We want a suction pool cleaner on tracks for our own brand, built for us by our contract manufacturer. Owners of in-ground pools up to 6 by 12 m are tired of wheeled cleaners that lose grip or sit in a corner all afternoon. It runs off the pool's filter pump and nothing else, on 12 m of hose. Expect at least 110 litres a minute, and about 24 kPa of suction at the cleaner when it's blocked. It has to find its own way round and get the whole floor clean in an eight-hour filter day, get over drain covers 10 mm high, and hold on slopes and the curve up to the wall. Leaves and solids up to 12 mm should go through. If something jams, the owner must reach it by hand, without tools.

The hose ends in the usual soft cuff for a 1 1/2 inch spigot: 38 mm at the root, tapering to 36.4 mm over about 40 mm. The hose mustn't wind itself up. For the carton, keep the cleaner without hose inside 320 mm wide, 260 mm long and 230 mm high, and under 3 kg dry. People will haul it out full of water, so allow 150 N on whatever they lift it by, and 150 N on one corner when it's dropped on the deck. It lives in chlorinated water, grit and sun, and no oil or grease may get into the pool.

We plan 50,000 a year at a mid-market price, so cost matters, but not at the expense of returns. The manufacturer has a toolroom, plastics and rubber moulding, presses, sheet metal, die casting, machining and an assembly hall, and buys springs, bearings, hose and fasteners from the usual suppliers.

**Design reasoning**

## What the pump and the pool ask

The only power is water. I plan on 10 kPa across the drive while running and 24 kPa when stalled. Out of that must come traction, steering and room for a 12 mm pebble. Other load cases are a 150 N lift, a 150 N drop on one wheel, and the tracks' own steady pull.

Coordinates: x across (left positive), y rearward, z up from the pool floor.

| Choice | Taken | Also weighed | Why it loses |
|---|---|---|---|
| Water motor | off-centre rotor with six hinged vanes | fixed blades with a 12 mm tip gap | a 12 × 56 mm gap passes 0.6 × 4.5 m/s × 672 mm² = 109 L/min, nearly all the pump gives |
| Steering | reverse the left track | stop the left track | turns at 17°/s instead of 42°/s, and never backs out of a corner |
| Floor seal | floating rollers | rigid skirts 12 mm up | two 174 mm gaps open 4,200 mm², nearly five times the inlet mouth |
| Steering timer | six spur meshes on two shafts | two worm stages | crossed shafts with thrust bearings of their own |
| Track tension | loop moulded short | sprung tensioner | a slide and spring on each side |

## A rotor that lets leaves through

The chamber reaches 39 mm ahead of the rotor axis and 30 mm behind it. Vanes open on the wide side and fold on the return. An open vane sweeps to 37.7 mm, so torque is 10 kPa × 56 mm × (37.7² − 30²)/2 mm² = 0.15 N m. I allow 0.35 N m at stall. Between the vane sockets and the front wall there is 17 mm for debris.

I expect about 230 rpm at 82 L/min, still to be tested.

## From the rotor to two tracks

A 12-tooth pinion drives two 30-tooth idlers and a 30-tooth coupling gear, all module 1. Half shafts carry 12-tooth pinions to 88-tooth rings in the rear wheels. The ratio is 2.5 × 7.33 = 18.3, which gives 12.5 rpm and 4.1 m/min. Track pull is 0.15 × 18.3 / 0.0525 m = 52 N for both tracks, before losses.

The worst case is a stall with one track taking everything: 0.875 N m on a 6 mm pitch radius is 146 N. Over 10 mm of face the pinion root sees about 60 MPa, so the half shafts are glass-filled PBT. The gears are acetal. Nylon would swell by up to 2%, or 0.6 mm over 30 mm centres, and use up the 0.24 mm backlash.

## Turning with nobody at the wheel

Each rear wheel also has a 56-tooth ring with outward teeth. Moving the left pinion 4 mm, from the outer ring to this one, reverses that track. The two rings' tips stand 14.4 mm apart and the pinion is 13.6 mm across, so it leaves one before it enters the other.

A rocker carries the left shaft's bearing. Six meshes of 34:12 give 517:1, so its cam turns once in about 135 seconds. Three unequal notches break up the pattern, with straight runs of about 2.5 m between them. I estimate turns of 150, 360 and 260 degrees.

- **Springs:** two give 33 N at 36 mm from the pivot, which is 26 N at the pinion.
- **Tooth load against them:** the rocker moves nearly square to the line of action. With stall torque shared, 78 N of tooth force leaves about 17 N along the travel. The springs fall to 18 N at the end, so the margin there is 1 N, too thin to count on; the springs must be stiffer.
- **Cam:** 25 N on a ramp of 5 mm in 10 degrees needs 0.72 N m, or 42 N at the last mesh. That mesh is 8 mm wide for this reason; the others are 4.5 mm.

## Keeping suction under the body

The side frames and the tracks' ribs narrow the gaps at the sides, and four rollers close each end. Each roller turns on its own eccentric carrier and rises 12.3 mm or drops 3.9 mm. Skirts run 0.8 mm from the rollers. The throat's mouth stands 16 mm above the floor and the side frames 11 mm.

## Stubs that carry a stretched track

The loop is 10 mm short, 1.9%. With rubber of about 12 MPa and a 130 mm² band, that is 30 N a run and 60 N on each wheel, for good. The side frames are therefore glass-filled polypropylene. A 150 N drop, together with that pull, puts about 12 MPa into a stub at the shoulder behind its inner bearing, or 22 MPa if it lands on the wheel's outer edge, 46 mm out. Each wheel runs on a 6802 and a 6901, sealed and stainless. The cap is screwed down on the stub's end, so the screw's load bypasses both bearings.

A bare socket head would need a 4 mm hexagon key, so the screw's knurled head is pressed into the cap, and two wings on the cap turn both by hand. The 0.6 N m to which it is tightened takes 25 N on each wing, 24 mm apart, and puts 1.3 MPa of shear on the knurl.

## Opening and lifting

Two stiff tabs hook the cover into the rear wall, and a sprung button latches the nose. The rotor's upper housing hangs in the cover, so one press exposes the vanes. The handle sits near the rear: of a 150 N lift the tabs take about 130 N and the latch 20 N. Bending in a tab is about 5 MPa.

## Pieces and how they are made

At 50,000 a year moulding tools pay, so shapes follow draft, and several functions share one piece.

| Pieces | Material | Process and what it asks |
|---|---|---|
| Chassis, latch bracket, cross tube, turbine cover | ABS | moulded; side slides core the chassis's shaft holes |
| Side frames | PP-GF30 | moulded; stubs cored |
| Cover, handle, hub caps | ASA, for sun | moulded; grip overmoulded in TPE |
| Wheels, gears, hub, cam, rocker, cam roller, carriers, bushes, retainer, button, hose cone, keeper | acetal | moulded; gates kept off running faces |
| Half shafts, roller axles | PBT-GF30 | moulded on their sides, with lattice pockets in the half shafts |
| Rollers, throat | PP | moulded |
| Vanes | TPU, 75 Shore D | moulded |
| Tracks | EPDM, 80 Shore A | pressed at free length |
| Swivel ring; hose cuff | HDPE; TPE | moulded |
| Turbine shaft; pins | 316 stainless | sawn and turned; headed |
| Springs | 304 stainless | coiled |

Bearings, screws, brass inserts and corrugated hose are bought.

## Hose, assembly and service

There are no cables. The hose cone turns in the turbine cover's neck on a plastic ring, so the hose can untwist.

The cross tube, throat, rotor and shaft go on the chassis first, then reduction gears, cam and drive gears. The right frame follows, then the rollers. The left frame arrives with rocker and springs, held back by a 3 mm rod that is drawn afterwards. Wheels and tracks go on together, then the hub caps with their M5 screws already pressed in, then the cover and hose. Turning out the two caps on one side by hand releases a worn track.

## Check against the brief

| Target | Verdict |
|---|---|
| 320 × 260 × 230 mm | Met: 299 × 228 × 201 mm, over the caps' wings and with the tracks stretched |
| Under 3 kg | Met: 2.68 kg with a piece of hose |
| 10 mm drain covers | To be tested; the frames clear the floor by 11 mm, which leaves 1 mm for the tracks' ribs to give |
| Leaves and 12 mm solids | To be tested; the rollers' 12.3 mm lift is the tightest place |
| Floor in eight hours | To be tested; one ideal pass of 72 m² takes 100 minutes |
| Slopes and wall curve | To be tested; the pull of 52 N is twice the dry weight, but the tracks' grip under suction must be worked out first |
| Running on the given pump | To be tested; the drive passes 82 L/min at 10 kPa, not 110, and the buyer must be asked for the pump's curve to show that it gives both |
| Clearing jams without tools | To be tested: rotor and inlet are reached by hand. For a stone in a wheel's gear rings the owner turns out that side's two winged caps, at 0.6 N m / 24 mm = 25 N on each wing, and pulls off wheels and track. Before release a wet hand must be shown to undo the caps and to refit both wheels, which it has to spread by 5 mm against the track's 60 N |
| Hose fit | Met: 38 to 36.4 mm spigot, over 40.5 mm |
| Hose not winding up | To be tested with grit |
| 150 N lift and drop | To be tested; tabs see 5 MPa, where ASA yields at about 45; the notch at the stubs' shoulder, screw bosses and wheel webs are not yet proven, and must be worked out |
| No oil or grease | To be tested; the gears run wet without any, but the wheel bearings hold a little grease behind their seals; if any gets out, grease-free ones must replace them |
| Chlorine, grit and sun | To be tested, above all on the acetal pieces |
| Mid-market cost | Not costed |

Weak spots still open, and what each needs before release:

- The left pinion skips in reverse if that track alone jams, as 34 N then meets the springs' 18 N, and its mesh gets shallower as the plastics creep: stiffer springs, a last mesh to suit, and the creep worked out.
- It is in part mesh or none for some seconds in each turn: a steeper cam ramp, if the last mesh can bear it.
- The stubs lean by an estimated 0.9 degrees, and 1.3 after creep: thicker roots, or a sum that shows the gear rings still mesh.
- At stall, 60 N on a track takes its slack run to about zero tension: a shorter loop or deeper lugs.
- Nothing limits the torque if the cam itself jams: a slipping clutch, which isn't in the model yet.
- The hub caps' wings stand 6 mm outside the tracks and can rub along a wall; whether the caps stay tight is to be tested. If not, the wings must be sunk into the caps.

design.py (build123d, millimetres) builds the pieces and their assembly, and ends with product, the parts list, where each made piece names the folder of its shop programs. Its other words: bodies: what moves as one, the first standing still; joins: how the copies of a body hold; joints: a tree, each at 0 in the pose drawn; stops: copies that meet at the end of a range; loops: pins that close a linkage; couples: gears, screws, belts and cables; followers: pushed along until they touch; rolls: how it runs on the floor; springs: their two ends; order: each copy with the way it comes from, and how far; show: about six seconds of the product at work; along: threaded on before the wire is fixed; yearly: how many are made in a year; spec: the ratings, loads, sizes and flows of such a product; turn: leaves its place by turning; drives: what moves each axis. Part 1 of 3:

FILE: design.py
"""Tracked suction pool cleaner. It drives toward -y; its left, steering side is +x."""

import functools
import math

from build123d import *


# ---- Mouldings
WALL = 2.5
DRAFT = 1.0
FINE_DRAFT = 0.6
TOOTH_DRAFT = 0.5
PLAY = 0.2  # on the diameter of what runs in a moulded bore
PRESS = 0.08  # on the diameter of what is pressed into one
LEAD_IN = 0.6

# ---- Running gear
REAR_R, FRONT_R = 50.5, 36.5
BAND, RIB_HEIGHT = 3, 8
REAR = (52, REAR_R + BAND + RIB_HEIGHT)  # axles as (y, z)
FRONT = (-67, FRONT_R + BAND + RIB_HEIGHT)
SPAN = math.dist(REAR, FRONT)
RAKE = math.degrees(math.atan2(REAR[1] - FRONT[1], REAR[0] - FRONT[0]))
WHEEL_X, WHEEL_W, LAND_W = 94.5, 46.5, 10
REAR_SPOKES, FRONT_SPOKES, SPOKE_DRAFT = 12, 10, 7
REAR_COGS, FRONT_COGS, TRACK_RIBS = 45, 33, 72
COG_HEIGHT, LUG_HEIGHT, COG_FROM = 3, 2.7, 10
PITCH_LINE = 2  # the track's neutral fibre, above the wheel
TRACK_X, TRACK_W, BAND_W, RIB_BEVEL, TRACK_GAP = 95, 48.5, 44.5, 3.5, 1.5
TRACK_STRETCH = 10  # the loop is moulded this much short, 1.9%, and pulls with some 30 N a run on the wheels
CAP_R, CAP_SEAT, CAP_GAP = 18, 44, 0.6
CAP_WING_Z, CAP_WING_T = 11, 3  # two wings, by which each cap and its screw are turned by hand
BEARING_D, BEARING_SLIP, BEARING_FLOAT = 24, 0.02, 0.2  # pressed into the hubs, they slide onto the stubs, with this float at each end
SEAT_LAND = 2.9  # of each seat on a stub is true to size, and the rest has the least draft
INNER_BEARING = (15, 5, 1)  # 6802: bore, width, place in the hub
OUTER_BEARING = (12, 6, 35.5)  # 6901
WHEEL_SCREW_X, INSERT_AF = 138, 9
ROLLER_D, ROLLER_L, ROLLER_PITCH = 54, 43, 43.5
ROLLER_ROWS = ((-72.5, ROLLER_D / 2), (56, ROLLER_D / 2))
CARRIER_D, CARRIER_FLANGE, CARRIER_THROW = 48, (50.4, 1.5), 15
CARRIER_RISE, CARRIER_DROOP = 55, 15  # each roller rises 12.3 mm and drops 3.9 mm
AXLE_D, AXLE_ARM, AXLE_KEY, AXLE_SOCKET = 13, 3, 9, 4.4
ROLLER_AXLES = [(y + math.copysign(CARRIER_THROW, y), z) for y, z in ROLLER_ROWS]

# ---- Gearing, module 1 throughout
MODULE, PRESSURE_ANGLE, BACKLASH = 1, 20, 0.24
ADDENDUM, DEDENDUM, ROOT_ROUND = 0.8, 1.2, 0.35
PINION, IDLER, COUPLING, STACK_WHEEL, OUTER_RING, INNER_RING = 12, 30, 30, 34, 88, 56
PINION_R = MODULE * PINION / 2 + ADDENDUM
GEAR_Z = 90  # height of all gear axes
SHAFT_D, SHAFT_HOLE_D, PIN_HOLE_D = 6, 6.15, 6.08
CROSS_Y = REAR[0] + math.sqrt((MODULE * (OUTER_RING - PINION) / 2) ** 2 - (GEAR_Z - REAR[1]) ** 2)
IDLER_2_Y = CROSS_Y - MODULE * (COUPLING + IDLER) / 2
IDLER_1_Y = IDLER_2_Y - MODULE * IDLER
TURBINE_Y = IDLER_1_Y - MODULE * (IDLER + PINION) / 2
STACK_Y = TURBINE_Y + MODULE * (STACK_WHEEL + PINION) / 2
GEAR_X, DRIVE_W, PINION_X, PINION_W = 32, 8, 92.5, 12
STACK_GEARS, STACK_STEP, STACK_W, STACK_PINION_W, FINAL_W = 6, 5.5, 4.5, 6.3, 8  # the last mesh, which lifts the rocker, is wider
DRIVE_RIB_X, STACK_RIB_X, RIB_T, CRADLE_GAP = 40.6, 68.9, 2.6, 0.5
PIN_HEAD_D, PIN_HEAD_H, GEAR_PIN_L, STACK_PIN_L, ROLLER_PIN_L, KNURL_L = 9, 1.5, 14, 42.6, 14, 5
TURBINE_SHAFT_X, TURBINE_SHAFT_L, SHAFT_CHAMFER = -44.7, 134, 0.5
HEX_AF, HALF_SHAFT_D, JOURNAL_D, COLLAR_D, COLLAR_W, COLLAR_GAP, POCKET_PITCH = 10, 12, 14, 18, 2.5, 0.5, 4.5
BALL_X, COUPLING_END, SOCKET_DEPTH = -24, -18.5, 9
BUSH_D, BUSH_SEAT, BUSH_FLANGE, BUSH_PLAY, BUSH_BOSS_D = 18, 6, (21.5, 2), 0.15, 23
HEX_TIP_X = SOCKET_DEPTH - 0.2 - GEAR_X - DRIVE_W
BUSH_X = DRIVE_RIB_X + BUSH_SEAT - 0.1  # under the flange of the bush beside the coupling gear

# ---- Turbine
VANES, TURBINE_W, SOCKET_R, SOCKET_D = 6, 56, 17, 9.6
BYPASS_W = 4  # a window at each end of each web
ROOT_BEAD, TIP_BEAD, VANE_T, VANE_NECK, VANE_R, VANE_CURL, VANE_FOLD = 5, 3.6, 1.8, 4.5, 13, 80, 57
VANE_TIP = (VANE_NECK + VANE_R * math.sin(math.radians(VANE_CURL)), VANE_R * (1 - math.cos(math.radians(VANE_CURL))))
CHAMBER_Y = (TURBINE_Y - 39, TURBINE_Y + 30)  # wide flow side, narrow return side
CHAMBER_X, CHAMBER_Z, CHAMBER_WALL = TURBINE_W / 2 + 0.7, 96, 2.6
DOME_Y = sum(CHAMBER_Y) / 2
DOME_R = math.hypot(DOME_Y - CHAMBER_Y[0], CHAMBER_Z - GEAR_Z)
DOME_SHELVES, DOME_SHELF_X, DOME_SCREW_X = [(-59.5, 116), (38.5, 138)], 23, 17  # by which it hangs in the cover, as (y, z) under the screws' heads
DOME_SCREWS = [(x, y, z) for y, z in DOME_SHELVES for x in (-DOME_SCREW_X, DOME_SCREW_X)]
INLET_X, INLET_Y, THROAT_L, THROAT_BEAM, THROAT_BARB = 24, (-38, 8), 30, 30, 0.65
SKIRT_GAP, SKIRT_T = 0.8, 2.4  # the skirts run this close to the rollers, so that suction holds the cleaner to a wall

# ---- Steering
# The rocker moves the left pinion nearly square to the teeth's line of action, which is the same on both rings, so that the drive's load does not hold it in mesh
ROCKER_ARM, SHIFT_ANGLE, ROCKER_SWING, ROCKER_OVER = 40, 41, 5.5, 0.1
ROCKER_AT = (CROSS_Y - ROCKER_ARM * math.sin(math.radians(SHIFT_ANGLE)), GEAR_Z + ROCKER_ARM * math.cos(math.radians(SHIFT_ANGLE)))
ROCKER_X, ROCKER_T, POST_D, STOP_D = (76, 87.7), 3.2, 10, 5
STEERING_LEAN = 0.09  # the cam sets the left pinion a little deep in the outer ring, since springs and load push it back
EYE_X = ROCKER_X[1] - BUSH_SEAT / 2
STEERING_COLLAR_X = ROCKER_X[1] - BUSH_SEAT - BUSH_FLANGE[1] - COLLAR_GAP
PARK_AT, PARK_D = (35, 90), 3  # a rod through frame and rocker holds the springs back while the left side is closed
CAM_X, CAM_W, CAM_R, CAM_LIFT, FOLLOWER_D, FOLLOWER_W = 74, 10, 31, 5, 12, 7.5
FOLLOWER_X, FOLLOWER_ANGLE = 81.7, -20  # the roller sits low on the cam, on a long arm, so that its play is not magnified at the pinion
NOTCHES = ((0, 18), (112, 31), (238, 25))  # where each begins, and the angle of its floor
DROP_ANGLE, RISE_ANGLE = 0.5, 10  # the roller falls off a cliff, so that the springs snap the pinion over
SPRING_X, SPRING_Z, SPRING_D, SPRING_WIRE = 77, (79.7, 88.3), 7, 0.8  # they press in the roller's plane, and don't twist the rocker
SPRING_SEAT_R = SPRING_D / 2 + 0.7
ROCKER_SPRING_L, ROCKER_SPRING_FREE = 16, 27
CROSSHEAD_Y = TURBINE_Y + CAM_R + FOLLOWER_D + 1
ABUTMENT_Y = CROSSHEAD_Y + WALL + ROCKER_SPRING_L

# ---- Chassis and side frames
HALF_W, PLATE_T, FRAME_W, TUB_WALL = 88, 3, 5.5, 3
PAD_R, PAD_T = 22, 4.5  # the plate thickens round each stub axle
SEAM_Z, NOSE_Z, NOSE_Y, NOSE_R = 92, 103, -101.7, 590
SEAM = [(46, NOSE_Z), (94.5, 94.5)]  # the front seam, as (x, z)
WELL_Z, FRONT_FLOOR_Z, REAR_FLOOR_Z = 46, 78, (66, 70)
FRAME_SCREWS = [(-80, 79.5), (-34, 47.5), (16, 47.5), (66, 70.6)]
HEAD_SUNK = 0.6  # their heads lie in counterbores, clear of the wheels
FRAME_PEGS, PEG_D, PEG_L = [(-58, 79.5), (-9, 47.5)], 4.8, 13  # they enter before any shaft does
SHORT_COLLARS_X = (BUSH_X + BUSH_FLANGE[1] + COLLAR_GAP, HALF_W + PLATE_T - BUSH_SEAT - BUSH_FLANGE[1] - COLLAR_GAP)
STUB_L = WHEEL_X - HALF_W + OUTER_BEARING[2] + OUTER_BEARING[1] + BEARING_FLOAT  # the cap is screwed down on its end, so the screw's load passes neither bearing
ROLLER_AXLE_L = 2 * (HALF_W + AXLE_SOCKET - 0.2)
BOSS_D, PILOT_D, SCREW_HOLE_D = 8, 2.8, 3.9
NOSE_SLOTS, NOSE_SLOT_X, NOSE_SLOT_PITCH = 16, 32.5, 3.45
REAR_RIBS_X = (-28.5, -14.2, 0, 14.2, 29.8, 43.3, 55.2, 67.5)
TAB_X, TAB_W, WINDOW_Z = 63, 24, 83.2
TAB_ROOT_Y, TAB_T, TAB_TIP, TAB_FOOT_Z = 92.5, 3.9, (103, 80.2), 78
COVER_HEEL, COVER_TILT = (100.2, SEAM_Z), 35  # the cover rocks on its rear edge, and its tabs swing out of their windows
FRAME_DISCS = [((REAR[0] - 3, REAR[1] - 2.5), 46.5, 73), (FRONT, FRONT_R, 72)]  # centre, radius, top of the rim
GUIDE_X, GUIDE_WALL, GUIDE_GAP, GUIDE_INSET, GUIDE_NOTCH, GUIDE_NOTCH_D = 139, 2, 1.6, 4.5, (7.5, 98), 5
RETAINER_SCREWS = [(-53, 32), (-53, 57)]
PLINTH_D, PLINTH_Z = 9.4, 86  # their bosses stand on hollow plinths
TUBE_AT, TUBE_D, TUBE_X, TUBE_POSTS = (-54.3, 65.5), 15, (-82, 69), (-38, 52)

# ---- Cover: rows (y, z) on the centre line and at the given x, with a parabola between
HOOD = (135,
        [(100.3, 82), (99.6, 99), (97, 114), (90, 128), (79, 141), (64, 150), (45, 153), (15, 148), (-15, 142), (-45, 135.5), (-68, 129.5), (-84, 123), (-96, 113),
         (-102, 102), (-104.5, 84)],
        [(100.3, 82), (99, 98), (95, 111), (88, 122), (77, 130), (62, 134.5), (45, 135.5), (15, 130), (-15, 123), (-45, 115), (-61, 109.5), (-73, 103), (-82, 95),
         (-87, 86), (-89.5, 72)])
DECK = (75,
        [(92, 172), (55, 167.5), (20, 160.5), (-11, 152.5), (-30, 147), (-48, 140.5), (-62, 134.8), (-76, 127.8), (-88, 117)],
        [(92, 172), (55, 167), (20, 157.5), (-11, 148), (-30, 141), (-48, 130.5), (-62, 119.5), (-76, 108), (-88, 98)])
BRIM = [(116, 108), (123, 86), (128.5, 62), (130, 35), (129, 5), (126, -28), (119.5, -57), (109, -79), (95.5, -94.5), (76, -108)]  # plan (x, y)
DECK_PLAN = [(74.3, 87.5), (73.8, 50), (70.5, 22), (66, 3), (57, -17), (41, -40), (29, -57), (24, -72), (23, -86)]
SEAT, SEAT_R = [(40, 179), (60, 149), (110, 139.5)], 34  # the joint between posts and handle, as (y, z)
POST_X, LIP, REAR_WEDGE = 53.5, 5.5, [(93.5, 99), (107, 107.5), (119, 116), (133, 130)]
HUMP = (45,
        [(84, 128), (68, 146), (48, 158), (26, 164.5), (8, 161.5), (-8, 148)],
        [(84, 116), (68, 134), (48, 146), (26, 151), (8, 148), (-8, 135)])
GRILLE = [(27.5, -66.5, 3.2), (52, -74.5, 60), (87, -77, 8), (95.5, -42, 60), (89.5, 2, 7), (71, 1.5, 5), (58, -25, 80), (42, -47, 60)]  # plan (x, y, radius)
GRILLE_DEPTH, GRILLE_WALL, GRILLE_DRAINS = 5, 2.2, (-63.5, -66, -68)
GRILLE_FINS, GRILLE_FIN_X, GRILLE_PITCH, GRILLE_FIN_T, GRILLE_FIN_SUNK = 7, 39.5, 7.6, 2.8, 1.3
BRIM_BLEND, DECK_BLEND, POST_BLEND = 2.5, 3, (44, (108.9, 137))
BADGE, BADGE_Y = (29, 25), -61
PATCH_GROOVES, PATCH_PITCH, PATCH_Z = 5, 4.3, 95.5
COLLAR_HOLE_D = 60

# ---- Handle
ARCH = (74,
        [(92, 177), (80, 185), (66, 189.5), (57, 186.5), (53, 180)],
        [(85.5, 158.5), (75, 166.5), (61, 172.5), (52, 168.5), (47, 162)])
HANDLE_X, HANDLE_WALL, GRIP_T, GRIP_PROUD, GRIP_X, GRIP_Y = 74, 3.8, 1.5, 0.6, 47, 77
GRIP_FOOT_Z, GRIP_FOOT_R = 169, 290  # the arc of the grip's lower edge
HANDLE_SCREW, HANDLE_BOSS_Z = (63.5, 66), 143
LATTICE_PITCH, LATTICE_T = 14, 1.6
ARCH_BLEND, LEG_ROLL = 4.5, (11, (81, 153))

# ---- Release button
BUTTON_FACE = [(-78, 127.5), (-90, 120), (-98.6, 113.3), (-104.3, 104), (-105.3, 94), (-104.6, 81.5)]
BUTTON_X, BUTTON_LEAN, BUTTON_RIBS = 29.5, 8, 10
PIVOT, TRUNNION_D, EAR_X, CHEEK_X, BUTTON_SWING = (-93, 98), 4, 22.5, 27, 15  # the pivot lies below the line of a push on any rib
BUTTON_NOTCH = (27, 94.5)  # in the nose behind it, as (x, z)
BRACKET_Z, BRACKET_T, BRACKET_SCREWS = PIVOT[1] - TRUNNION_D / 2 - 0.15, 3, [(-31.5, -86.5), (31.5, -86.5)]
LATCH_SPRING_D, LATCH_WIRE, LATCH_SPRING_Y, TAIL_Z, CATCH = 6, 0.5, -79, 107, (-98.8, 87)
LATCH_SPRING_FREE = 17
CATCH_SLOPE = (PIVOT[0] - CATCH[0] + 1) / (PIVOT[1] - CATCH[1])

# ---- Swivel and hose
SWIVEL_AT, SWIVEL_LEAN = (0, -11, 152.5), 7
NECK_D, NECK_L, RING_T, FLANGE_Z = 54, 8, 2, 6
CONE_D, CONE_TIP_D, CONE_TOP, CONE_BORE = 38, 36.4, 46.5, 33  # push-fit spigot for a 1 1/2 inch pool cleaner hose
KEEPER_D, KEEPER_H, KEEPER_SEAT_D = 46, 4, 36.6
CUFF_D, CUFF_Z, CUFF_L, CUFF_BAND, CUFF_SOCKET, CUFF_PRESS = 45, 7, 62, 17, 16, 0.7
HOSE_D, HOSE_ROOT_D, HOSE_BORE, HOSE_PITCH, HOSE_BEND_R, HOSE_RIBS = 40, 35.5, 33, 5, 195, 36

SWIVEL = Location(SWIVEL_AT, (SWIVEL_LEAN, 0, 0))


# ---------------------------------------------------------------- sketches and forms

def polar(radius, degrees):
    return radius * math.cos(math.radians(degrees)), radius * math.sin(math.radians(degrees))


def beside(at, distance, degrees):
    u, v = polar(distance, degrees)
    return at[0] + u, at[1] + v


def slope(degrees):
    return math.tan(math.radians(degrees))


def outline(*corners):
    """A face through corners (u, v), or (u, v, radius) where one is rounded."""
    if sum(a[0] * b[1] - b[0] * a[1] for a, b in zip(corners, corners[1:] + corners[:1])) < 0:
        corners = corners[::-1]
    points, turns = [Vector(c[0], c[1]) for c in corners], []
    for k, (corner, point) in enumerate(zip(corners, points)):
        if len(corner) == 2:
            turns.append([point])
            continue
        back, ahead = (points[k - 1] - point).normalized(), (points[(k + 1) % len(points)] - point).normalized()
        half = math.acos(back.dot(ahead)) / 2
        leg = corner[2] / math.tan(half)
        turns.append([point + back * leg, point + (back + ahead).normalized() * corner[2] * (1 / math.sin(half) - 1), point + ahead * leg])
    edges = []
    for turn, following in zip(turns, turns[1:] + turns[:1]):
        edges += [Edge.make_three_point_arc(*turn)] if len(turn) == 3 else []
        edges.append(Edge.make_line(turn[-1], following[0]))
    return Face(Wire(edges))


def oblong(u0, u1, v0, v1, radius=0):
    return outline(*[(u, v, radius) if radius else (u, v) for u, v in ((u0, v0), (u1, v0), (u1, v1), (u0, v1))])


def disc(diameter, at=(0, 0)):
    return Face(Wire.make_circle(diameter / 2, Plane(origin=(*at, 0))))


def hexagon(across):
    return outline(*[polar(across / math.sqrt(3), 60 * k) for k in range(6)])


def both_sides(points):
    """Points (x, ...) and their mirror images, in order from -x to +x."""
    return [(-p[0], *p[1:]) for p in points[::-1]] + list(points)


def side(x):
    """The plane across the cleaner at x; u is y and v is z."""
    return Plane.YZ.offset(x)


def level(z):
    return Plane.XY.offset(z)


def station(y):
    """The upright plane at y that faces forward; u is x and v is z."""
    return Plane.XZ.offset(-y)


def lengthwise(builder):
    """The edges that run along most of the cleaner's length."""
    return [e for e in builder.edges() if e.bounding_box().size.Y > 100]


def prism(face, amount, taper=0.0):
    with BuildPart() as part:
        extrude(face, amount=amount, taper=taper)
    return part.part


def teeth(count, inward=False, stock=0.0):
    """An involute gear with a tooth on +u. inward: the hole of a ring gear, with a gap on +u. stock grows it all round."""
    pitch = MODULE * count / 2
    base = pitch * math.cos(math.radians(PRESSURE_ANGLE))
    tip = pitch + (DEDENDUM if inward else ADDENDUM) + stock
    root = pitch - (ADDENDUM if inward else DEDENDUM) + stock
    half = math.pi * MODULE / 4 + (BACKLASH if inward else -BACKLASH) / 4 + stock * pitch / base

    def flank(radius):
        roll, roll_0 = math.acos(base / max(radius, base)), math.radians(PRESSURE_ANGLE)
        return math.degrees(half / pitch + math.tan(roll_0) - roll_0 - math.tan(roll) + roll)

    low = root if inward else root + ROOT_ROUND
    foot = base if base - low > 0.3 else low
    heel = flank(foot) * foot / low  # below the involute the flanks run parallel
    radii, step, edges = (foot, (foot + tip) / 2, tip), 360 / count, []
    for centre in (step * k for k in range(count)):
        up = [polar(r, centre - flank(r)) for r in radii]
        down = [polar(r, centre + flank(r)) for r in radii[::-1]]
        start, end = polar(low, centre - heel), polar(low, centre + heel)
        edges += [Edge.make_line(start, up[0])] if foot > low else []
        edges += [Edge.make_three_point_arc(*up), Edge.make_three_point_arc(up[2], polar(tip, centre), down[0]), Edge.make_three_point_arc(*down)]
        edges += [Edge.make_line(down[2], end)] if foot > low else []
        edges.append(Edge.make_three_point_arc(end, polar(root, centre + step / 2), polar(low, centre + step - heel)))
    return Face(Wire(edges))


def long_pinion(z, width):
    """A pinion from z upward, with draft."""
    return Solid.make_loft([(level(z + h) * teeth(PINION, False, 0.02 - h * slope(TOOTH_DRAFT))).outer_wire() for h in (0, width)], ruled=True)


def swung(point, degrees):
    """Where a point (y, z) of the steering rocker lies once it has turned."""
    return tuple(Vector(ROCKER_AT) + (Vector(point) - Vector(ROCKER_AT)).rotate(Axis.Z, degrees))[:2]


def row_at(rows, x, inset=0.0):
    """The row of a crowned surface at x, moved inward by inset. Rows run from the rear to the front."""
    reach, middle, edge = rows
    row = [Vector(a) + (Vector(b) - Vector(a)) * (x / reach) ** 2 for a, b in zip(middle, edge)]
    curve = Edge.make_spline(row)
    ways = [curve.tangent_at(p) for p in row]
    return [(p.X - way.Y * inset, p.Y + way.X * inset) for p, way in zip(row, ways)]


@functools.cache
def crowned(name, inset, half, floor=60):
    """All that lies under one of the crowned surfaces, from -half to half."""
    rows, sections = {"hood": HOOD, "deck": DECK, "hump": HUMP, "arch": ARCH}[name], []
    for x in (-half, 0, half):
        row = row_at(rows, x, inset)
        feet = [(row[-1][0] - 0.04 * (row[-1][1] - floor), floor), (row[0][0] + 0.03 * (row[0][1] - floor), floor)]
        top = Edge.make_spline(row, parameters=[sum(math.dist(a, b) for a, b in zip(rows[1][:k], rows[1][1:k + 1])) for k in range(len(row))])
        section = Wire([top, *Wire.make_polygon([row[-1], *feet, row[0]], close=False).edges()])
        if name == "arch" and inset <= GRIP_T:  # the handle's rear edge is rounded
            section = Face(section).fillet_2d(ARCH_BLEND - inset, [section.vertices().sort_by_distance((*row[0], 0))[0]]).outer_wire()
        sections.append(side(x) * section)
    return Solid.make_loft(sections)


def flanked(plan, inset, z0, z1, draft):
    """An upright body between a curved flank (x, y), from the rear to the front, and its mirror image."""
    sections = []
    for z in (z0, z1):
        shift = inset + (z - z0) * slope(draft)
        curve = Edge.make_spline(plan)
        ways = [curve.tangent_at(Vector(p)) for p in plan]
        left = [(x + way.Y * shift, y - way.X * shift, z) for (x, y), way in zip(plan, ways)]
        left[0], left[-1] = (left[0][0], plan[0][1] - shift, z), (left[-1][0], plan[-1][1] + shift, z)
        right = [(-x, y, z) for x, y, z in left[::-1]]
        sections.append(Wire([Edge.make_spline(left), Edge.make_line(left[-1], right[0]), Edge.make_spline(right), Edge.make_line(right[-1], left[0])]))
    return Solid.make_loft(sections, ruled=True)


# ---------------------------------------------------------------- cover, handle and latch

def above_seat(shift=0.0):
    """All that lies above the handle's seat, which is lowered by shift."""
    front, knee, rear = ((y - 0.58 * shift, z - 0.91 * shift) for y, z in SEAT)
    return prism(side(-100) * outline(front, (*knee, SEAT_R + shift), rear, (rear[0], 200), (front[0], 200)), 200)


@functools.cache
def deck(inset):
    """The raised deck that runs from the badge round the swivel and up into the handle's two posts."""
    with BuildPart() as raised:
        add(flanked(DECK_PLAN, inset, 110, 175, DRAFT))
        add(crowned("deck", inset, 80), mode=Mode.INTERSECT)
        add(above_seat(inset), mode=Mode.SUBTRACT)
        if not inset:
            fillet([e for e in lengthwise(raised) if e.bounding_box().min.Z > 115], 1.5)
        x, floor = POST_X + inset, 156 - inset
        scoop = outline((-x + 0.4, floor, 15 + inset), (x - 0.4, floor, 15 + inset), (x + 1.4, 240), (-x - 1.4, 240))
        extrude(Pos(0, -20, 8) * (station(0) * scoop), amount=140, dir=(0, 1, -0.42), mode=Mode.SUBTRACT)
    return raised.part


@functools.cache
def cover_form(inset, half=140):
    with BuildPart() as form:
        add(crowned("hood", inset, half))
        add(deck(inset))
        add(crowned("hump", inset, 58, 100))
    return form.part


def under_seam(lift=0.0):
    """All that lies below the cover's lower edge: the front seam, the rear seam and the arches over the tracks."""
    front = [*SEAM, (200, SEAM[1][1]), (200, 40)]
    rear = [(REAR_WEDGE[0][0], SEAM_Z), *REAR_WEDGE, (200, REAR_WEDGE[-1][1]), (200, 40)]
    with BuildPart() as below:
        extrude(station(-60) * outline(*both_sides(front)), amount=100)
        extrude(station(40) * outline(*both_sides(rear)), amount=-120)
    return Pos(0, 0, lift) * below.part


def track_room(grow=0.0):
    """What the left track's ribs sweep round the rear wheel, with their running gap."""
    r, x = REAR[1] + TRACK_GAP + grow, REAR_WEDGE[0][0] + 0.1 - grow
    return Solid.revolve(Pos(0, *REAR) * outline((x, 0), (x, r - RIB_BEVEL), (x + RIB_BEVEL - 0.5, r), (150, r), (150, 0)), 360, Axis((0, *REAR), (1, 0, 0)))


def button_room(inset=0.0):
    """The notch in the nose. Its sides lean in, and its rear face lets the button's top swing down."""
    def plan(z):
        x, y = BUTTON_X - inset - (z - 81) * slope(BUTTON_LEAN), -83.5 - 2.4 * inset + (123 - z) * 2
        return level(z) * outline((-x - 0.02 * (y + 130), -130), (x + 0.02 * (y + 130), -130), (x, y, 7), (-x, y, 7))
    with BuildPart() as room:
        loft([plan(76), plan(132)], ruled=True)
    return room.part


def grille_leaf(grow=0.0):
    """The left grille's outline, as a prism through the skin."""
    with BuildPart() as leaf:
        with BuildSketch(level(150)):
            add(outline(*GRILLE))
            offset(amount=grow)
        extrude(amount=-50, taper=DRAFT)
    return leaf.part


def grille_fins():
    """The fins that stand in the left grille's sunken leaf."""
    fin = station(10) * outline(*both_sides([(GRILLE_FIN_T / 2 + 0.25, 100), (GRILLE_FIN_T / 2 - 0.25, 146)]))
    with BuildPart() as fins:
        extrude([Pos(GRILLE_FIN_X + k * GRILLE_PITCH, 0) * fin for k in range(GRILLE_FINS)], amount=95)
        add(grille_leaf(1), mode=Mode.INTERSECT)
        add(crowned("hood", GRILLE_FIN_SUNK, 140), mode=Mode.INTERSECT)
        add(crowned("hood", GRILLE_DEPTH + 1, 140), mode=Mode.SUBTRACT)
    return fins.part


def cover_fittings():
    """The button's cheeks, its stop, and the bosses for the latch bracket and the turbine cover.

    The cheeks stand just behind the chassis's nose, so that the cover can't shift forward off its hooks and latch.
    """
    (y, z), half = PIVOT, (TRUNNION_D + 0.3) / 2
    with BuildPart() as fittings:
        extrude([level(BRACKET_Z) * oblong(hand * CHEEK_X, hand * (CHEEK_X + 2), y - 4.2, y + 6) for hand in (-1, 1)], amount=28, taper=-FINE_DRAFT)
        extrude([level(BRACKET_Z) * disc(BOSS_D - 1, at) for at in BRACKET_SCREWS], amount=30, taper=-FINE_DRAFT)
        extrude([level(z + WALL) * disc(BOSS_D - 0.5, (x, y)) for x, y, z in DOME_SCREWS], amount=24, taper=-FINE_DRAFT)
        extrude(level(TAIL_Z + WALL) * oblong(-6, 6, LATCH_SPRING_Y + 4.5, LATCH_SPRING_Y + 6), amount=21, taper=-FINE_DRAFT)
        add(cover_form(1.5), mode=Mode.INTERSECT)
        slot = outline((y - half - 0.1, z - 6), (y + half + 0.1, z - 6), (y + half, z + half, half - 0.1), (y - half, z + half, half - 0.1))
        extrude(side(0) * slot, amount=40, both=True, mode=Mode.SUBTRACT)
        extrude([level(BRACKET_Z) * disc(PILOT_D + 0.1, at) for at in BRACKET_SCREWS], amount=30, taper=FINE_DRAFT, mode=Mode.SUBTRACT)
        extrude([level(z + WALL) * disc(PILOT_D + 0.1, (x, y)) for x, y, z in DOME_SCREWS], amount=24, taper=FINE_DRAFT, mode=Mode.SUBTRACT)
    return fittings.part


def rear_tab():
    """The left one of the two stiff tabs that hook through the chassis's rear wall."""
    face, (y, z) = TAB_ROOT_Y + TAB_T, TAB_TIP
    section = outline((TAB_ROOT_Y - 0.3, 124), (TAB_ROOT_Y + 0.3, TAB_FOOT_Z, 2), (y - 2, TAB_FOOT_Z + 0.2), (y, z, 0.6), (y - 1.8, WINDOW_Z - 1),
                      (face - 0.2, WINDOW_Z - 0.25, 0.6), (face + 0.2, SEAM_Z, 0.6), (100, SEAM_Z), (100, 124))
    with BuildPart() as tab:
        extrude(side(TAB_X) * section, amount=TAB_W, both=True)
        extrude(level(125) * oblong(TAB_X - TAB_W / 2 - 0.5, TAB_X + TAB_W / 2 + 0.5, 80, 110), amount=-50, taper=FINE_DRAFT, mode=Mode.INTERSECT)
        add(crowned("hood", 1, 140) + Solid.make_box(200, 30, 18, Plane((-100, 80, 70))), mode=Mode.INTERSECT)
    return tab.part


def post_blend():
    """The hollow blend from the rear of the left post into the hood; it falls outward with the crown."""
    diameter, (y, z) = POST_BLEND
    wedge = outline((85.5, z), (y, z), (89.8, 124.4), (85.5, 128)) - disc(diameter, (y, z))
    with BuildPart() as blend:
        extrude(side(HANDLE_SCREW[0]) * wedge, amount=HANDLE_SCREW[0] - POST_X, dir=(1, 0, -0.06), both=True)
    return blend.part


def pair(piece):
    return [piece, piece.mirror(Plane.YZ)]


def make_cover():
    screws = both_sides([HANDLE_SCREW])
    with BuildPart() as cover:
        add(crowned("hood", 0, 140))
        add(flanked(BRIM, 0, 85, 180, DRAFT), mode=Mode.INTERSECT)
        add(under_seam(), mode=Mode.SUBTRACT)
        fillet([e for e in lengthwise(cover) if e.bounding_box().max.Z > 125], BRIM_BLEND)
        add(deck(0))
        fillet([e for e in lengthwise(cover) if abs(e.center().X) < HANDLE_X and e.bounding_box().max.Z < 150], DECK_BLEND)
        add([crowned("hump", 0, 58, 100), *pair(post_blend())])
        add(cover_form(WALL) & flanked(BRIM, WALL + 0.8, 85, 180, DRAFT), mode=Mode.SUBTRACT)
        add([crowned("hood", LIP, 140), button_room()], mode=Mode.SUBTRACT)
        add(pair(track_room()), mode=Mode.SUBTRACT)
        extrude(level(135) * disc(COLLAR_HOLE_D + 1, (0, SWIVEL_AT[1] - 0.5)), amount=35, taper=DRAFT, mode=Mode.SUBTRACT)
        badge = prism(level(120) * oblong(-BADGE[0] / 2, BADGE[0] / 2, BADGE_Y - BADGE[1] / 2, BADGE_Y + BADGE[1] / 2, 1.5), 30)
        add(badge - crowned("deck", 0.5, 80), mode=Mode.SUBTRACT)

        # Under the skin: a pan for each grille, a screw well in each post, the tabs and the latch's fittings
        pan = (grille_leaf(GRILLE_WALL) & crowned("hood", 1, 140)) - crowned("hood", GRILLE_DEPTH + GRILLE_WALL, 140)
        well = prism(level(HANDLE_BOSS_Z) * disc(8.8, HANDLE_SCREW), 12, -DRAFT) - above_seat(1)
        add([*pair(pan), *pair(well), *pair(rear_tab()), cover_fittings()])
        add(pair(grille_leaf() - crowned("hood", GRILLE_DEPTH, 140)), mode=Mode.SUBTRACT)
        add(pair(grille_fins()))
        drains = both_sides([(GRILLE_FIN_X + (k - 0.5) * GRILLE_PITCH, y) for k, y in enumerate(GRILLE_DRAINS)])
        extrude([level(112) * oblong(x - 1.5, x + 1.5, y - 2.5, y + 2.5, 1) for x, y in drains], amount=20, mode=Mode.SUBTRACT)
        extrude([level(HANDLE_BOSS_Z - 1) * disc(4.6, at) for at in screws], amount=15, taper=-FINE_DRAFT, mode=Mode.SUBTRACT)
        grooves = [x + (k - (PATCH_GROOVES - 1) / 2) * PATCH_PITCH for x in (-TAB_X, TAB_X) for k in range(PATCH_GROOVES)]
        extrude([level(PATCH_Z) * oblong(x - 1.1, x + 1.1, TAB_ROOT_Y + 3.2, 103, 1) for x in grooves], amount=28, taper=-FINE_DRAFT, mode=Mode.SUBTRACT)
    return cover.part


def handle_opening(grow=0.0):
    """The room for the hand, which falls toward the rear."""
    def arch(y, top, shoulder):
        x = POST_X + grow
        with BuildSketch(station(y)) as opening:
            with BuildLine():
                Polyline((-x, shoulder + grow), (-x - 1, 120), (x + 1, 120), (x, shoulder + grow))
                ThreePointArc((x, shoulder + grow), (0, top + grow), (-x, shoulder + grow))
            make_face()
            fillet(opening.vertices().group_by(Axis.Y)[-1], 14)
        return opening.sketch
    with BuildPart() as room:
        loft([arch(40, 186.5, 178), arch(100, 162.5, 156.5)], ruled=True)
    return room.part


@functools.cache
def handle_form():
    with BuildPart() as form:
        add(crowned("arch", 0, 80, 130))
        extrude(station(105) * outline(*both_sides([(HANDLE_X + 0.3, 125), (HANDLE_X - 2, 195)])), amount=70, mode=Mode.INTERSECT)
        fillet([e for e in form.edges() if e.bounding_box().max.Z > 150 and e.bounding_box().size.X < 5], 3.5)
        add(above_seat(-0.05), mode=Mode.INTERSECT)
        add(handle_opening(), mode=Mode.SUBTRACT)
    return form.part


@functools.cache
def grip_bed():
    """The lens on the handle's rear edge that the soft grip fills, and the room above it."""
    with BuildPart() as bed:
        with BuildSketch(level(160)):
            with BuildLine():
                Polyline((-GRIP_X, 90.5), (-GRIP_X + 9, 100), (GRIP_X - 9, 100), (GRIP_X, 90.5))
                ThreePointArc((GRIP_X, 90.5), (0, GRIP_Y), (-GRIP_X, 90.5))
            make_face()
        extrude(amount=35)
        add(crowned("arch", GRIP_T, 80, 130), mode=Mode.SUBTRACT)
        extrude(station(105) * disc(2 * GRIP_FOOT_R, (0, GRIP_FOOT_Z - GRIP_FOOT_R)), amount=40, mode=Mode.SUBTRACT)
        tips = [(GRIP_X - 10, GRIP_FOOT_Z - 10), (GRIP_X - 0.5, GRIP_FOOT_Z + 0.8, 2.5), (GRIP_X - 1.5, 196)]
        extrude(station(105) * outline(*both_sides(tips)), amount=40, mode=Mode.INTERSECT)
    return bed.part


def leg_pocket(hand):
    corners = [(57, 146.5, 1.5), (69.3, 146.5, 1.5), (69.3, 157.5, 2), (57, 164.5, 2)]
    with BuildPart() as pocket:
        extrude(station(95) * outline(*[(hand * x, z, r) for x, z, r in corners]), amount=10.8, taper=3)
        extrude(side(0) * disc(*LEG_ROLL), amount=HANDLE_X, both=True, mode=Mode.SUBTRACT)
    return pocket.part


def make_handle():
    screws = both_sides([HANDLE_SCREW])
    with BuildPart() as hollow:
        extrude(level(150) * oblong(-POST_X + 0.3, POST_X - 0.3, 45, 95), amount=42, taper=DRAFT)
        rib = station(0) * outline(*both_sides([(LATTICE_T / 2 - 0.25, 149), (LATTICE_T / 2 + 0.2, 193)]))
        for turn in (-45, 45):
            extrude([Pos(k * LATTICE_PITCH, 72) * Rot(0, 0, turn) * rib for k in range(-4, 5)], amount=40, both=True, mode=Mode.SUBTRACT)
        extrude([level(140) * oblong(hand * (POST_X + 3), hand * (HANDLE_X - 3), 45, 82.4) for hand in (-1, 1)], amount=40, taper=DRAFT)
        add([Solid.make_cone(4.2, 4.6, 42, Plane((*at, 139))) for at in screws], mode=Mode.SUBTRACT)  # screw bosses
        add(crowned("arch", HANDLE_WALL, 80, 130), mode=Mode.INTERSECT)
        extrude([level(140) * disc(3.7, at) for at in screws], amount=32, taper=FINE_DRAFT)
    with BuildPart() as handle:
        add(handle_form())
        add([grip_bed(), leg_pocket(-1), leg_pocket(1)], mode=Mode.SUBTRACT)
        add(hollow.part, mode=Mode.SUBTRACT)
    return handle.part


def make_grip():
    with BuildPart() as grip:
        add(crowned("arch", -GRIP_PROUD, 80, 130))
        add(grip_bed(), mode=Mode.INTERSECT)
    return grip.part


def button_skin(inset):
    """What lies behind the button's face."""
    row = row_at((1, BUTTON_FACE, BUTTON_FACE), 0, inset)
    back = [row[-1], (row[-1][0] + 0.2, 70), (-60, 70), (-60, row[0][1] + 8), row[0]]
    return Solid.extrude(side(-60) * Face(Wire([Edge.make_spline(row), *Wire.make_polygon(back, close=False).edges()])), (120, 0, 0))


def make_release_button():
    y, z = PIVOT
    with BuildPart() as button:
        add(button_skin(0))
        face = Edge.make_spline(BUTTON_FACE)
        for k in range(BUTTON_RIBS):
            at, way = face.position_at(0.21 + 0.042 * k), face.tangent_at(0.21 + 0.042 * k)
            half = BUTTON_X - 4 - (at.Y - 81) * slope(BUTTON_LEAN)
            extrude(side(0) * disc(2.2, (at.X - 0.7 * way.Y, at.Y + 0.7 * way.X)), amount=half, both=True)
        add(button_room(0.6), mode=Mode.INTERSECT)
        add(button_skin(2.4), mode=Mode.SUBTRACT)
        foot = [(BUTTON_X + 0.1, BUTTON_FACE[-1][1], 2.5), (BUTTON_X - 0.7, BUTTON_FACE[-1][1] + 9), (BUTTON_X, 135)]
        extrude(station(-110) * outline(*both_sides(foot)), amount=-40, mode=Mode.INTERSECT)
        with BuildPart():  # ears, tail and hook
            for hand in (-1, 1):
                extrude(station(y - 11) * oblong(hand * EAR_X - 1.4, hand * EAR_X + 1.4, z - 1.7, z + 12), amount=-22, taper=FINE_DRAFT)
            heel = z - (z - BRACKET_Z) / math.cos(math.radians(BUTTON_SWING))  # pressed home, the ears lie flat on the bracket
            extrude(side(0) * outline((y, heel), (y + 12, heel + 12 * slope(BUTTON_SWING)), (y + 12, heel - 1), (y, heel - 1)),
                    amount=30, both=True, mode=Mode.SUBTRACT)
            extrude(station(-104) * oblong(-8, 8, TAIL_Z - 0.24, TAIL_Z + WALL + 0.3), amount=-(104 + LATCH_SPRING_Y + 6.5), taper=FINE_DRAFT)
            hook = outline((CATCH[0] - 6, CATCH[1] - 0.35 + 6 * CATCH_SLOPE), (CATCH[0], CATCH[1] - 0.35), (CATCH[0], CATCH[1] - 1),
                           (CATCH[0] - 3.6, CATCH[1] - 4.6), (CATCH[0] - 6, CATCH[1] - 4.7))
            extrude(side(0) * hook, amount=9, both=True)
            add(button_skin(1), mode=Mode.INTERSECT)
        for hand in (-1, 1):
            extrude(side(hand * EAR_X) * disc(TRUNNION_D, PIVOT), amount=hand * (CHEEK_X + 2 - EAR_X))
            extrude(side(hand * EAR_X) * disc(TRUNNION_D + 1.6, PIVOT), amount=hand * (CHEEK_X - 0.4 - EAR_X))
    return button.part


def make_latch_bracket():
    y = PIVOT[0]
    with BuildPart() as bracket:
        x = BRACKET_SCREWS[1][0] + 5
        corners = [(CHEEK_X - 0.2, y + 7, 2), (CHEEK_X - 0.2, y - 2.8), (x, y - 2.8, 3), (x, y + 14, 3), (EAR_X + 2, y + 23, 5)]
        extrude(outline(*both_sides(corners)), amount=-BRACKET_T, taper=FINE_DRAFT)
        with Locations((0, LATCH_SPRING_Y)):
            Cone(2.1, 1.6, 5, align=(Align.CENTER, Align.CENTER, Align.MIN))
        with Locations(*BRACKET_SCREWS):
            Hole(SCREW_HOLE_D / 2)
    return bracket.part


# ---------------------------------------------------------------- chassis

def tub_profile(inset=0.0):
    """The chassis as (y, z), from the rear seam to the nose; the well in the middle holds the turbine."""
    i, front, rear = inset, CHAMBER_Y[0] + 0.4 - TUB_WALL, CHAMBER_Y[1] - 0.4 + TUB_WALL
    return [(100.3 - i, 96), (99 - i, REAR_FLOOR_Z[1] + 1.6 + i, 13 - i), (rear + 0.2 - i, REAR_FLOOR_Z[0] + i), (rear - i, WELL_Z + i),
            (front + i, WELL_Z + i), (front - 0.35 + i, FRONT_FLOOR_Z + i), (-130, FRONT_FLOOR_Z + i)]


@functools.cache
def tub_form(inset, half):
    i = inset
    with BuildPart() as tub:
        extrude(side(-half) * outline(*tub_profile(i), (-130, 120), (100.9 - i, 120)), amount=2 * half)
        centre = NOSE_Y + NOSE_R
        nose = outline((centre, 30), (-60, 30), (-60, 66), (-86, 75 + 1.1 * i), (NOSE_Y + 1.5 + 0.95 * i, 83 + 0.55 * i, 11 - i), (NOSE_Y - 0.1 + i, 104),
                       (NOSE_Y - 1 + i, 121), (centre, 121))
        add(Solid.revolve(side(0) * nose, 40, Axis((0, centre, 0), (0, 0, 1))).rotate(Axis((0, centre, 0), (0, 0, 1)), -20), mode=Mode.INTERSECT)
    return tub.part


def nose_slots():
    with BuildPart() as slots:
        for k in range(NOSE_SLOTS):
            x = NOSE_SLOT_X + k * NOSE_SLOT_PITCH
            y, top = NOSE_Y + x * x / (2 * NOSE_R), 93 - 7 * k / (NOSE_SLOTS - 1)
            for hand in (-1, 1):
                extrude(level(72) * oblong(hand * x - 0.9, hand * x + 0.9, y - 3, y + 10), amount=top - 72, taper=FINE_DRAFT)
    return slots.part


def tab_windows():
    with BuildPart() as windows:
        for x in (-TAB_X, TAB_X):
            extrude(level(66) * oblong(x - TAB_W / 2 - 0.7, x + TAB_W / 2 + 0.7, TAB_ROOT_Y - 1, 104), amount=WINDOW_Z - 66, taper=DRAFT)
    return windows.part


def catch_window():
    """Its upper edge is the catch for the button's hook, and slopes along the hook's swing."""
    y, z = CATCH
    with BuildPart() as window:
        extrude(level(72) * oblong(-10.5, 10.5, y - 7, y + 4), amount=20, taper=DRAFT)
        extrude(side(0) * outline((y - 8, z + 8 * CATCH_SLOPE), (y + 5, z - 5 * CATCH_SLOPE), (y + 5, 95), (y - 8, 95)), amount=12, both=True, mode=Mode.SUBTRACT)
    return window.part


def drain_windows():
    with BuildPart() as windows:
        for x0, x1 in zip(REAR_RIBS_X[4:], REAR_RIBS_X[5:]):
            extrude(station(CHAMBER_Y[1] + 4) * oblong(max(x0 + 2.5, 34), x1 - 2.5, 55, 63.5, 1), amount=6, taper=DRAFT)
    return windows.part


def bush_window():
    """A drain in the floor, through which the mould reaches under the bush's boss."""
    r = BUSH_BOSS_D / 2
    return prism(level(GEAR_Z) * oblong(-BUSH_X - 0.1, -DRIVE_RIB_X - RIB_T, CROSS_Y - r, CROSS_Y + r), -28, -FINE_DRAFT)


def side_holes(hand):
    """The holes that enter the chassis from one side: for the gear shafts and a bush, and for the side frame's screws and pegs."""
    inner, face = CHAMBER_X - 1, side(hand * HALF_W)
    left = [(SHAFT_D - PRESS, STACK_Y, inner)]
    right = [(PIN_HOLE_D, TURBINE_Y, DRIVE_RIB_X - 1), (PIN_HOLE_D, IDLER_1_Y, inner), (PIN_HOLE_D, IDLER_2_Y, inner), (BUSH_D - PRESS, CROSS_Y, DRIVE_RIB_X - 1)]
    return [*[prism(face * disc(d, (y, GEAR_Z)), hand * (end - HALF_W)) for d, y, end in (left if hand > 0 else right)],
            *[prism(face * disc(PILOT_D + 0.1, at), -hand * 14, FINE_DRAFT) for at in FRAME_SCREWS],
            *[prism(face * disc(PEG_D + 0.15, at), -hand * (PEG_L + 1), FINE_DRAFT) for at in FRAME_PEGS]]

def make_chassis():
    y0, y1 = CHAMBER_Y
    with BuildPart() as chassis:
        add(tub_form(0, HALF_W))
        add(tub_form(TUB_WALL, HALF_W + 5), mode=Mode.SUBTRACT)
        extrude(station(-60) * outline(*both_sides([*SEAM, (SEAM[1][0], 130)])), amount=60, mode=Mode.SUBTRACT)
        extrude(station(60) * oblong(-100, 100, SEAM_Z, 130), amount=-60, mode=Mode.SUBTRACT)
        extrude(level(BUTTON_NOTCH[1]) * oblong(-BUTTON_NOTCH[0], BUTTON_NOTCH[0], -110, -90), amount=12, taper=-FINE_DRAFT, mode=Mode.SUBTRACT)

        # Lower half of the turbine chamber, and the ribs that carry the gear shafts
        with BuildPart():
            x = CHAMBER_X + CHAMBER_WALL
            extrude(level(CHAMBER_Z) * oblong(-x, x, y0 - CHAMBER_WALL, y1 + CHAMBER_WALL), amount=WELL_Z - CHAMBER_Z, taper=-FINE_DRAFT)
            for x0, front, rear in ((-DRIVE_RIB_X - RIB_T, TURBINE_Y - 8, CROSS_Y + 14), (-x, y1, IDLER_2_Y + 9), (STACK_RIB_X, STACK_Y - 5, STACK_Y + 14)):
                extrude(level(CHAMBER_Z) * oblong(x0, x0 + RIB_T, front, rear), amount=WELL_Z - CHAMBER_Z, taper=-FINE_DRAFT)
            extrude([level(CHAMBER_Z) * disc(BOSS_D - 1, at) for at in RETAINER_SCREWS], amount=66 - CHAMBER_Z, taper=-FINE_DRAFT)
            extrude([level(PLINTH_Z) * disc(PLINTH_D, at) for at in RETAINER_SCREWS], amount=66 - PLINTH_Z, taper=-DRAFT)
            with BuildPart():  # a cradle, in which the stack pin's three gears lie until the pin picks them up
                walls = [oblong(x - 1, STACK_RIB_X + 1, STACK_Y + y, STACK_Y + y + RIB_T) for y in (-11, 7.2)]
                walls.append(oblong(STACK_RIB_X + 0.1, STACK_RIB_X + RIB_T, STACK_Y - 10.9, STACK_Y))
                extrude([level(78) * wall for wall in walls], amount=WELL_Z - 78, taper=-FINE_DRAFT)
                extrude(side(0) * disc(MODULE * STACK_WHEEL + 2 * (ADDENDUM + CRADLE_GAP), (STACK_Y, GEAR_Z)), amount=HALF_W, mode=Mode.SUBTRACT)
            add(tub_form(TUB_WALL / 2, HALF_W + 5), mode=Mode.INTERSECT)
        add(bush_window(), mode=Mode.SUBTRACT)
        extrude(side(-DRIVE_RIB_X - 0.3) * disc(BUSH_BOSS_D - 0.2, (CROSS_Y, GEAR_Z)), amount=DRIVE_RIB_X + 0.3 - BUSH_X)
        extrude(level(CHAMBER_Z) * oblong(-CHAMBER_X, CHAMBER_X, y0, y1), amount=WELL_Z + TUB_WALL - CHAMBER_Z, taper=FINE_DRAFT, mode=Mode.SUBTRACT)
        extrude(level(WELL_Z - 1) * oblong(-INLET_X, INLET_X, *INLET_Y, 2), amount=TUB_WALL + 2, mode=Mode.SUBTRACT)
        neck = PINION_R + 0.5
        notch = outline((TURBINE_Y - neck + 0.1, GEAR_Z - neck, neck - 0.2), (TURBINE_Y + neck - 0.1, GEAR_Z - neck, neck - 0.2), (TURBINE_Y + neck + 0.1, 97),
                        (TURBINE_Y - neck - 0.1, 97))
        extrude(side(0) * notch, amount=CHAMBER_X + 5, both=True, mode=Mode.SUBTRACT)
        extrude([level(CHAMBER_Z) * disc(PILOT_D + 0.1, at) for at in RETAINER_SCREWS], amount=-14.5, taper=FINE_DRAFT, mode=Mode.SUBTRACT)
        extrude([level(PLINTH_Z - 2) * disc(PLINTH_D - 4, at) for at in RETAINER_SCREWS], amount=-19, taper=-DRAFT, mode=Mode.SUBTRACT)

        # Skirts that close the suction room against the rollers, and the ribbed wall above the rear row
        for row, z in ROLLER_ROWS:
            y, half = row - math.copysign(ROLLER_D / 2 + SKIRT_GAP + SKIRT_T / 2, row), SKIRT_T / 2
            extrude(side(0) * outline((y - half - 0.3, WELL_Z), (y - half, z - 1), (y + half, z - 1), (y + half + 0.3, WELL_Z)), amount=HALF_W, both=True)
        extrude([level(REAR_FLOOR_Z[0] + 1.5) * oblong(x - 1.3, x + 1.3, y1 + 1.5, y1 + 9) for x in REAR_RIBS_X], amount=-14.5, taper=DRAFT)
        add([drain_windows(), nose_slots(), tab_windows(), catch_window()], mode=Mode.SUBTRACT)

        for hand in (-1, 1):  # bosses for the side frames
            add([prism(side(hand * HALF_W) * disc(BOSS_D, at), -hand * 16) for at in FRAME_SCREWS + FRAME_PEGS])
            add(side_holes(hand), mode=Mode.SUBTRACT)
        extrude([level(FRONT_FLOOR_Z - 1) * disc(3.3, (x, TUBE_AT[0])) for x in TUBE_POSTS], amount=TUB_WALL + 2, mode=Mode.SUBTRACT)
    return chassis.part


def run_line(inset):
    """Ends of the track's upper run on the wheels, moved inward by inset."""
    way = 90 + RAKE + math.degrees(math.asin((REAR_R - FRONT_R) / SPAN))
    return [tuple(Vector(at) + Vector(polar(r - inset, way)))[:2] for at, r in ((REAR, REAR_R), (FRONT, FRONT_R))]


def guide_waist(inset):
    """The track guide's section between the wheels, with the notch in its upper rear corner."""
    floor = BAND + RIB_HEIGHT + GUIDE_INSET + inset
    with BuildSketch() as waist:
        add(outline(*run_line(GUIDE_INSET + inset), (FRONT[0], floor), (REAR[0], floor)))
        for at, radius in ((REAR, REAR_R + GUIDE_GAP), (FRONT, FRONT_R + GUIDE_GAP), (GUIDE_NOTCH, GUIDE_NOTCH_D / 2)):
            add(disc(2 * (radius + inset), at), mode=Mode.SUBTRACT)
        fillet(waist.vertices(), 1)
    return waist.face()


@functools.cache
def side_frame():
    """What both side frames share, as the left one, with its inner face at x = 0."""
    floor = BAND + RIB_HEIGHT
    with BuildSketch() as plate:
        for at, radius, _ in FRAME_DISCS:
            add(disc(2 * radius, at))
        high, low = (row_at(HOOD, HALF_W + PLATE_T, inset + 0.6) for inset in (WALL, WALL + GRILLE_DEPTH))
        roof = [(*p, 12) for p in high[1:7]] + [high[7], low[7]] + [(*p, 12) for p in low[8:12]]
        add(outline((REAR[0] - 3, floor + 1.6), (90, 60), (98.4, 78, 12), (100, SEAM_Z), (97, SEAM_Z), *roof, (-89.5, 94.6), (-94.6, 94.6), (-93.6, 80), (-90, 60),
                    (FRONT[0], floor + 0.1)))
    with BuildPart() as frame:
        extrude(side(0) * plate.sketch, amount=PLATE_T)
        for at, radius, top in FRAME_DISCS:  # rims beside the wheels
            rim = (disc(2 * radius, at) - disc(2 * (radius - 2), at)) & oblong(-120, 120, 0, top)
            extrude(side(PLATE_T) * rim, amount=FRAME_W - PLATE_T - 0.3)
        # A rib beside the band keeps the track from walking inboard
        extrude(side(PLATE_T) * outline(*run_line(-2.3), *run_line(-0.3)[::-1]), amount=TRACK_X + 0.2 - HALF_W - PLATE_T, taper=DRAFT)
        root, tip = side(PLATE_T), side(GUIDE_X - HALF_W)
        loft([root * guide_waist(-0.55), tip * guide_waist(0)], ruled=True)
        loft([root * guide_waist(GUIDE_WALL + 0.55), tip * guide_waist(GUIDE_WALL)], ruled=True, mode=Mode.SUBTRACT)

        # Stub axles, with a seat for each bearing and for the brass insert
        x0, end, (inner, inner_w, inner_at), (outer, _, outer_at) = WHEEL_X - HALF_W, STUB_L, INNER_BEARING, OUTER_BEARING
        shoulder, big, small = x0 + inner_at - BEARING_FLOAT, (inner - BEARING_SLIP) / 2, (outer - BEARING_SLIP) / 2
        stub = [(1, 0), (1, PAD_R), (PLATE_T, PAD_R), (PAD_T, 13), (PAD_T, 8.9), (shoulder, 8.7), (shoulder, big), (shoulder + SEAT_LAND, big),
                (x0 + inner_at + inner_w, big - 0.025), (x0 + inner_at + inner_w + 1.5, big - 0.25), (x0 + outer_at - 1.5, 6.6), (x0 + outer_at, small),
                (x0 + outer_at + SEAT_LAND, small), (end - 0.4, small - 0.03), (end, small - 0.3), (end, 0)]
        bore = [(0, 0), (0, 3.5), (1, 3.5), (10, 3.4), (10, 3.1), (end, 2.7), (end, 0)]
        for at in (REAR, FRONT):
            for profile, mode in ((stub, Mode.ADD), (bore, Mode.SUBTRACT)):
                revolve(Pos(0, *at) * outline(*profile), Axis((0, *at), (1, 0, 0)), mode=mode)
            extrude(side(0) * Pos(*at) * hexagon(INSERT_AF + 0.1), amount=1, mode=Mode.SUBTRACT)
        for at, (centre, radius, _) in zip(ROLLER_AXLES, FRAME_DISCS[::-1]):  # sockets for the roller axles
            place = Pos(*at) * Rot(0, 0, 180 * (at[0] < 0))
            extrude(side(PLATE_T) * (place * axle_section(2.2) & disc(2 * radius - 1, centre)), amount=AXLE_SOCKET + 1.3 - PLATE_T)
            loft([side(x) * place * axle_section(play) for x, play in ((0, LEAD_IN), (LEAD_IN, 0.1), (AXLE_SOCKET, 0.1))], ruled=True, mode=Mode.SUBTRACT)
        for at in FRAME_SCREWS:
            extrude(side(0) * disc(SCREW_HOLE_D, at), amount=FRAME_W, mode=Mode.SUBTRACT)
            extrude(side(PLATE_T - HEAD_SUNK) * disc(BOSS_D, at), amount=FRAME_W, mode=Mode.SUBTRACT)
        for at in FRAME_PEGS:
            peg = outline((0, 0), (0, PEG_D / 2), (2 - PEG_L, PEG_D / 2 - 0.12), (-PEG_L, PEG_D / 2 - 1.2), (-PEG_L, 0))
            revolve(Pos(0, *at) * peg, Axis((0, *at), (1, 0, 0)))
    return frame.part


def make_left_frame():
    with BuildPart() as frame:
        add(side_frame())
        # Bearing of the turbine shaft
        mouth = CAM_X + CAM_W + 0.3 - HALF_W
        extrude(side(0) * disc(SHAFT_D + 5, (TURBINE_Y, GEAR_Z)), amount=mouth, taper=DRAFT)
        extrude(side(TURBINE_SHAFT_X + TURBINE_SHAFT_L + 0.2 - HALF_W) * disc(PIN_HOLE_D, (TURBINE_Y, GEAR_Z)), amount=-10, mode=Mode.SUBTRACT)
        extrude(side(mouth) * disc(PIN_HOLE_D + 2 * LEAD_IN, (TURBINE_Y, GEAR_Z)), amount=1.5, taper=45, mode=Mode.SUBTRACT)
        extrude(side(PLATE_T) * disc(3.5, (TURBINE_Y, GEAR_Z)), amount=-PLATE_T, mode=Mode.SUBTRACT)  # to tap the shaft out
        # The rocker's post, its stops, the springs' abutment and the steering shaft's slot
        tip, r = ROCKER_X[0] - 1 - HALF_W, POST_D / 2
        revolve(Pos(0, *POST_AT) * outline((0, 0), (0, r), (tip + 1, r - 0.12), (tip, r - 0.8), (tip, 0)), Axis((0, *POST_AT), (1, 0, 0)))
        extrude(side(PLATE_T) * disc(POST_D - 2 * WALL, POST_AT), amount=tip + 2 - PLATE_T, taper=FINE_DRAFT, mode=Mode.SUBTRACT)
        for turn, way in ((ROCKER_OVER, 0), (-ROCKER_SWING, 180)):
            at = Vector(swung(EYE_AT, turn)) + Vector(polar((BUSH_BOSS_D + STOP_D) / 2, SHIFT_ANGLE + turn + way))
            extrude(side(0) * disc(STOP_D, (at.X, at.Y)), amount=-ROCKER_T, taper=FINE_DRAFT)
        low, high = SPRING_Z[0] - SPRING_D / 2 - 0.3, SPRING_Z[1] + SPRING_D / 2 + 0.3
        cup = oblong(ABUTMENT_Y - 3, ABUTMENT_Y + WALL, low - 1.6, high + 1.6) - oblong(ABUTMENT_Y - 4, ABUTMENT_Y, low, high)
        extrude(side(0) * cup, amount=SPRING_X - SPRING_SEAT_R - HALF_W, taper=FINE_DRAFT)
        r = JOURNAL_D / 2 + 0.7
        slot = oblong(-r - 2, r + 2, -r, r, r - 0.5)
        extrude(side(0) * Pos(*swung(EYE_AT, -ROCKER_SWING / 2)) * Rot(0, 0, SHIFT_ANGLE - ROCKER_SWING / 2) * slot, amount=PLATE_T, mode=Mode.SUBTRACT)
        extrude(side(0) * disc(PARK_D, PARK_AT), amount=PLATE_T, mode=Mode.SUBTRACT)
    return frame.part


def make_right_frame():
    with BuildPart() as frame:
        add(side_frame())
        # Seat for the outer bush of the short half shaft
        extrude(side(0) * disc(BUSH_BOSS_D, (CROSS_Y, GEAR_Z)), amount=PLATE_T - BUSH_SEAT, taper=DRAFT)
        extrude(side(PLATE_T) * disc(BUSH_D - PRESS - 0.04, (CROSS_Y, GEAR_Z)), amount=-BUSH_SEAT, taper=-TOOTH_DRAFT, mode=Mode.SUBTRACT)
        # The turbine shaft's way out
        extrude(side(0) * disc(SHAFT_D + 0.5, (TURBINE_Y, GEAR_Z)), amount=GUIDE_X - HALF_W, taper=-FINE_DRAFT, mode=Mode.SUBTRACT)
        mirror(about=Plane.YZ, mode=Mode.REPLACE)
    return frame.part


def make_cross_tube():
    """The black cross member under the nose, with its ribbed end."""
    (x0, x1), r, ribbed = TUBE_X, TUBE_D / 2, TUBE_X[0] + 35
    with BuildPart() as tube:
        grooves = [p for x in (x0 + 10, x0 + 19, x0 + 27) for p in ((x - 1.1, r + 0.9), (x - 0.7, r - 0.1), (x + 0.7, r - 0.1), (x + 1.1, r + 0.9))]
        middle = (x0 + x1) / 2
        revolve(outline((x0, r - 1.6), (x0, r + 0.9, 1), *grooves, (ribbed - 0.6, r + 0.9), (ribbed, r), (x1, r, 1), (x1, r - 1.8), (middle, r - 2.6)), Axis.X)
        for x in TUBE_POSTS:
            extrude(level(r - 1.2) * disc(6.6, (x, 0)), amount=FRONT_FLOOR_Z - TUBE_AT[1] - r + 1.2, taper=DRAFT)
            extrude(level(r - 3) * disc(2.3, (x, 0)), amount=10, mode=Mode.SUBTRACT)
    return tube.part


def nozzle(inset):
    """The throat's funnel, from the flange down to its mouth."""
    (y0, y1), x = INLET_Y, INLET_X
    with BuildPart() as funnel:
        loft([level(0) * oblong(-x + 3.4 + inset, x - 3.4 - inset, y0 + 0.1 + inset, y1 - 7.6 - inset, 8 - inset),
              level(-THROAT_L) * oblong(-x + 4.5 + inset, x - 4.5 - inset, y0 + 1.5 + inset, y1 - 14 - inset, 10 - inset)], ruled=True)
    return funnel.part
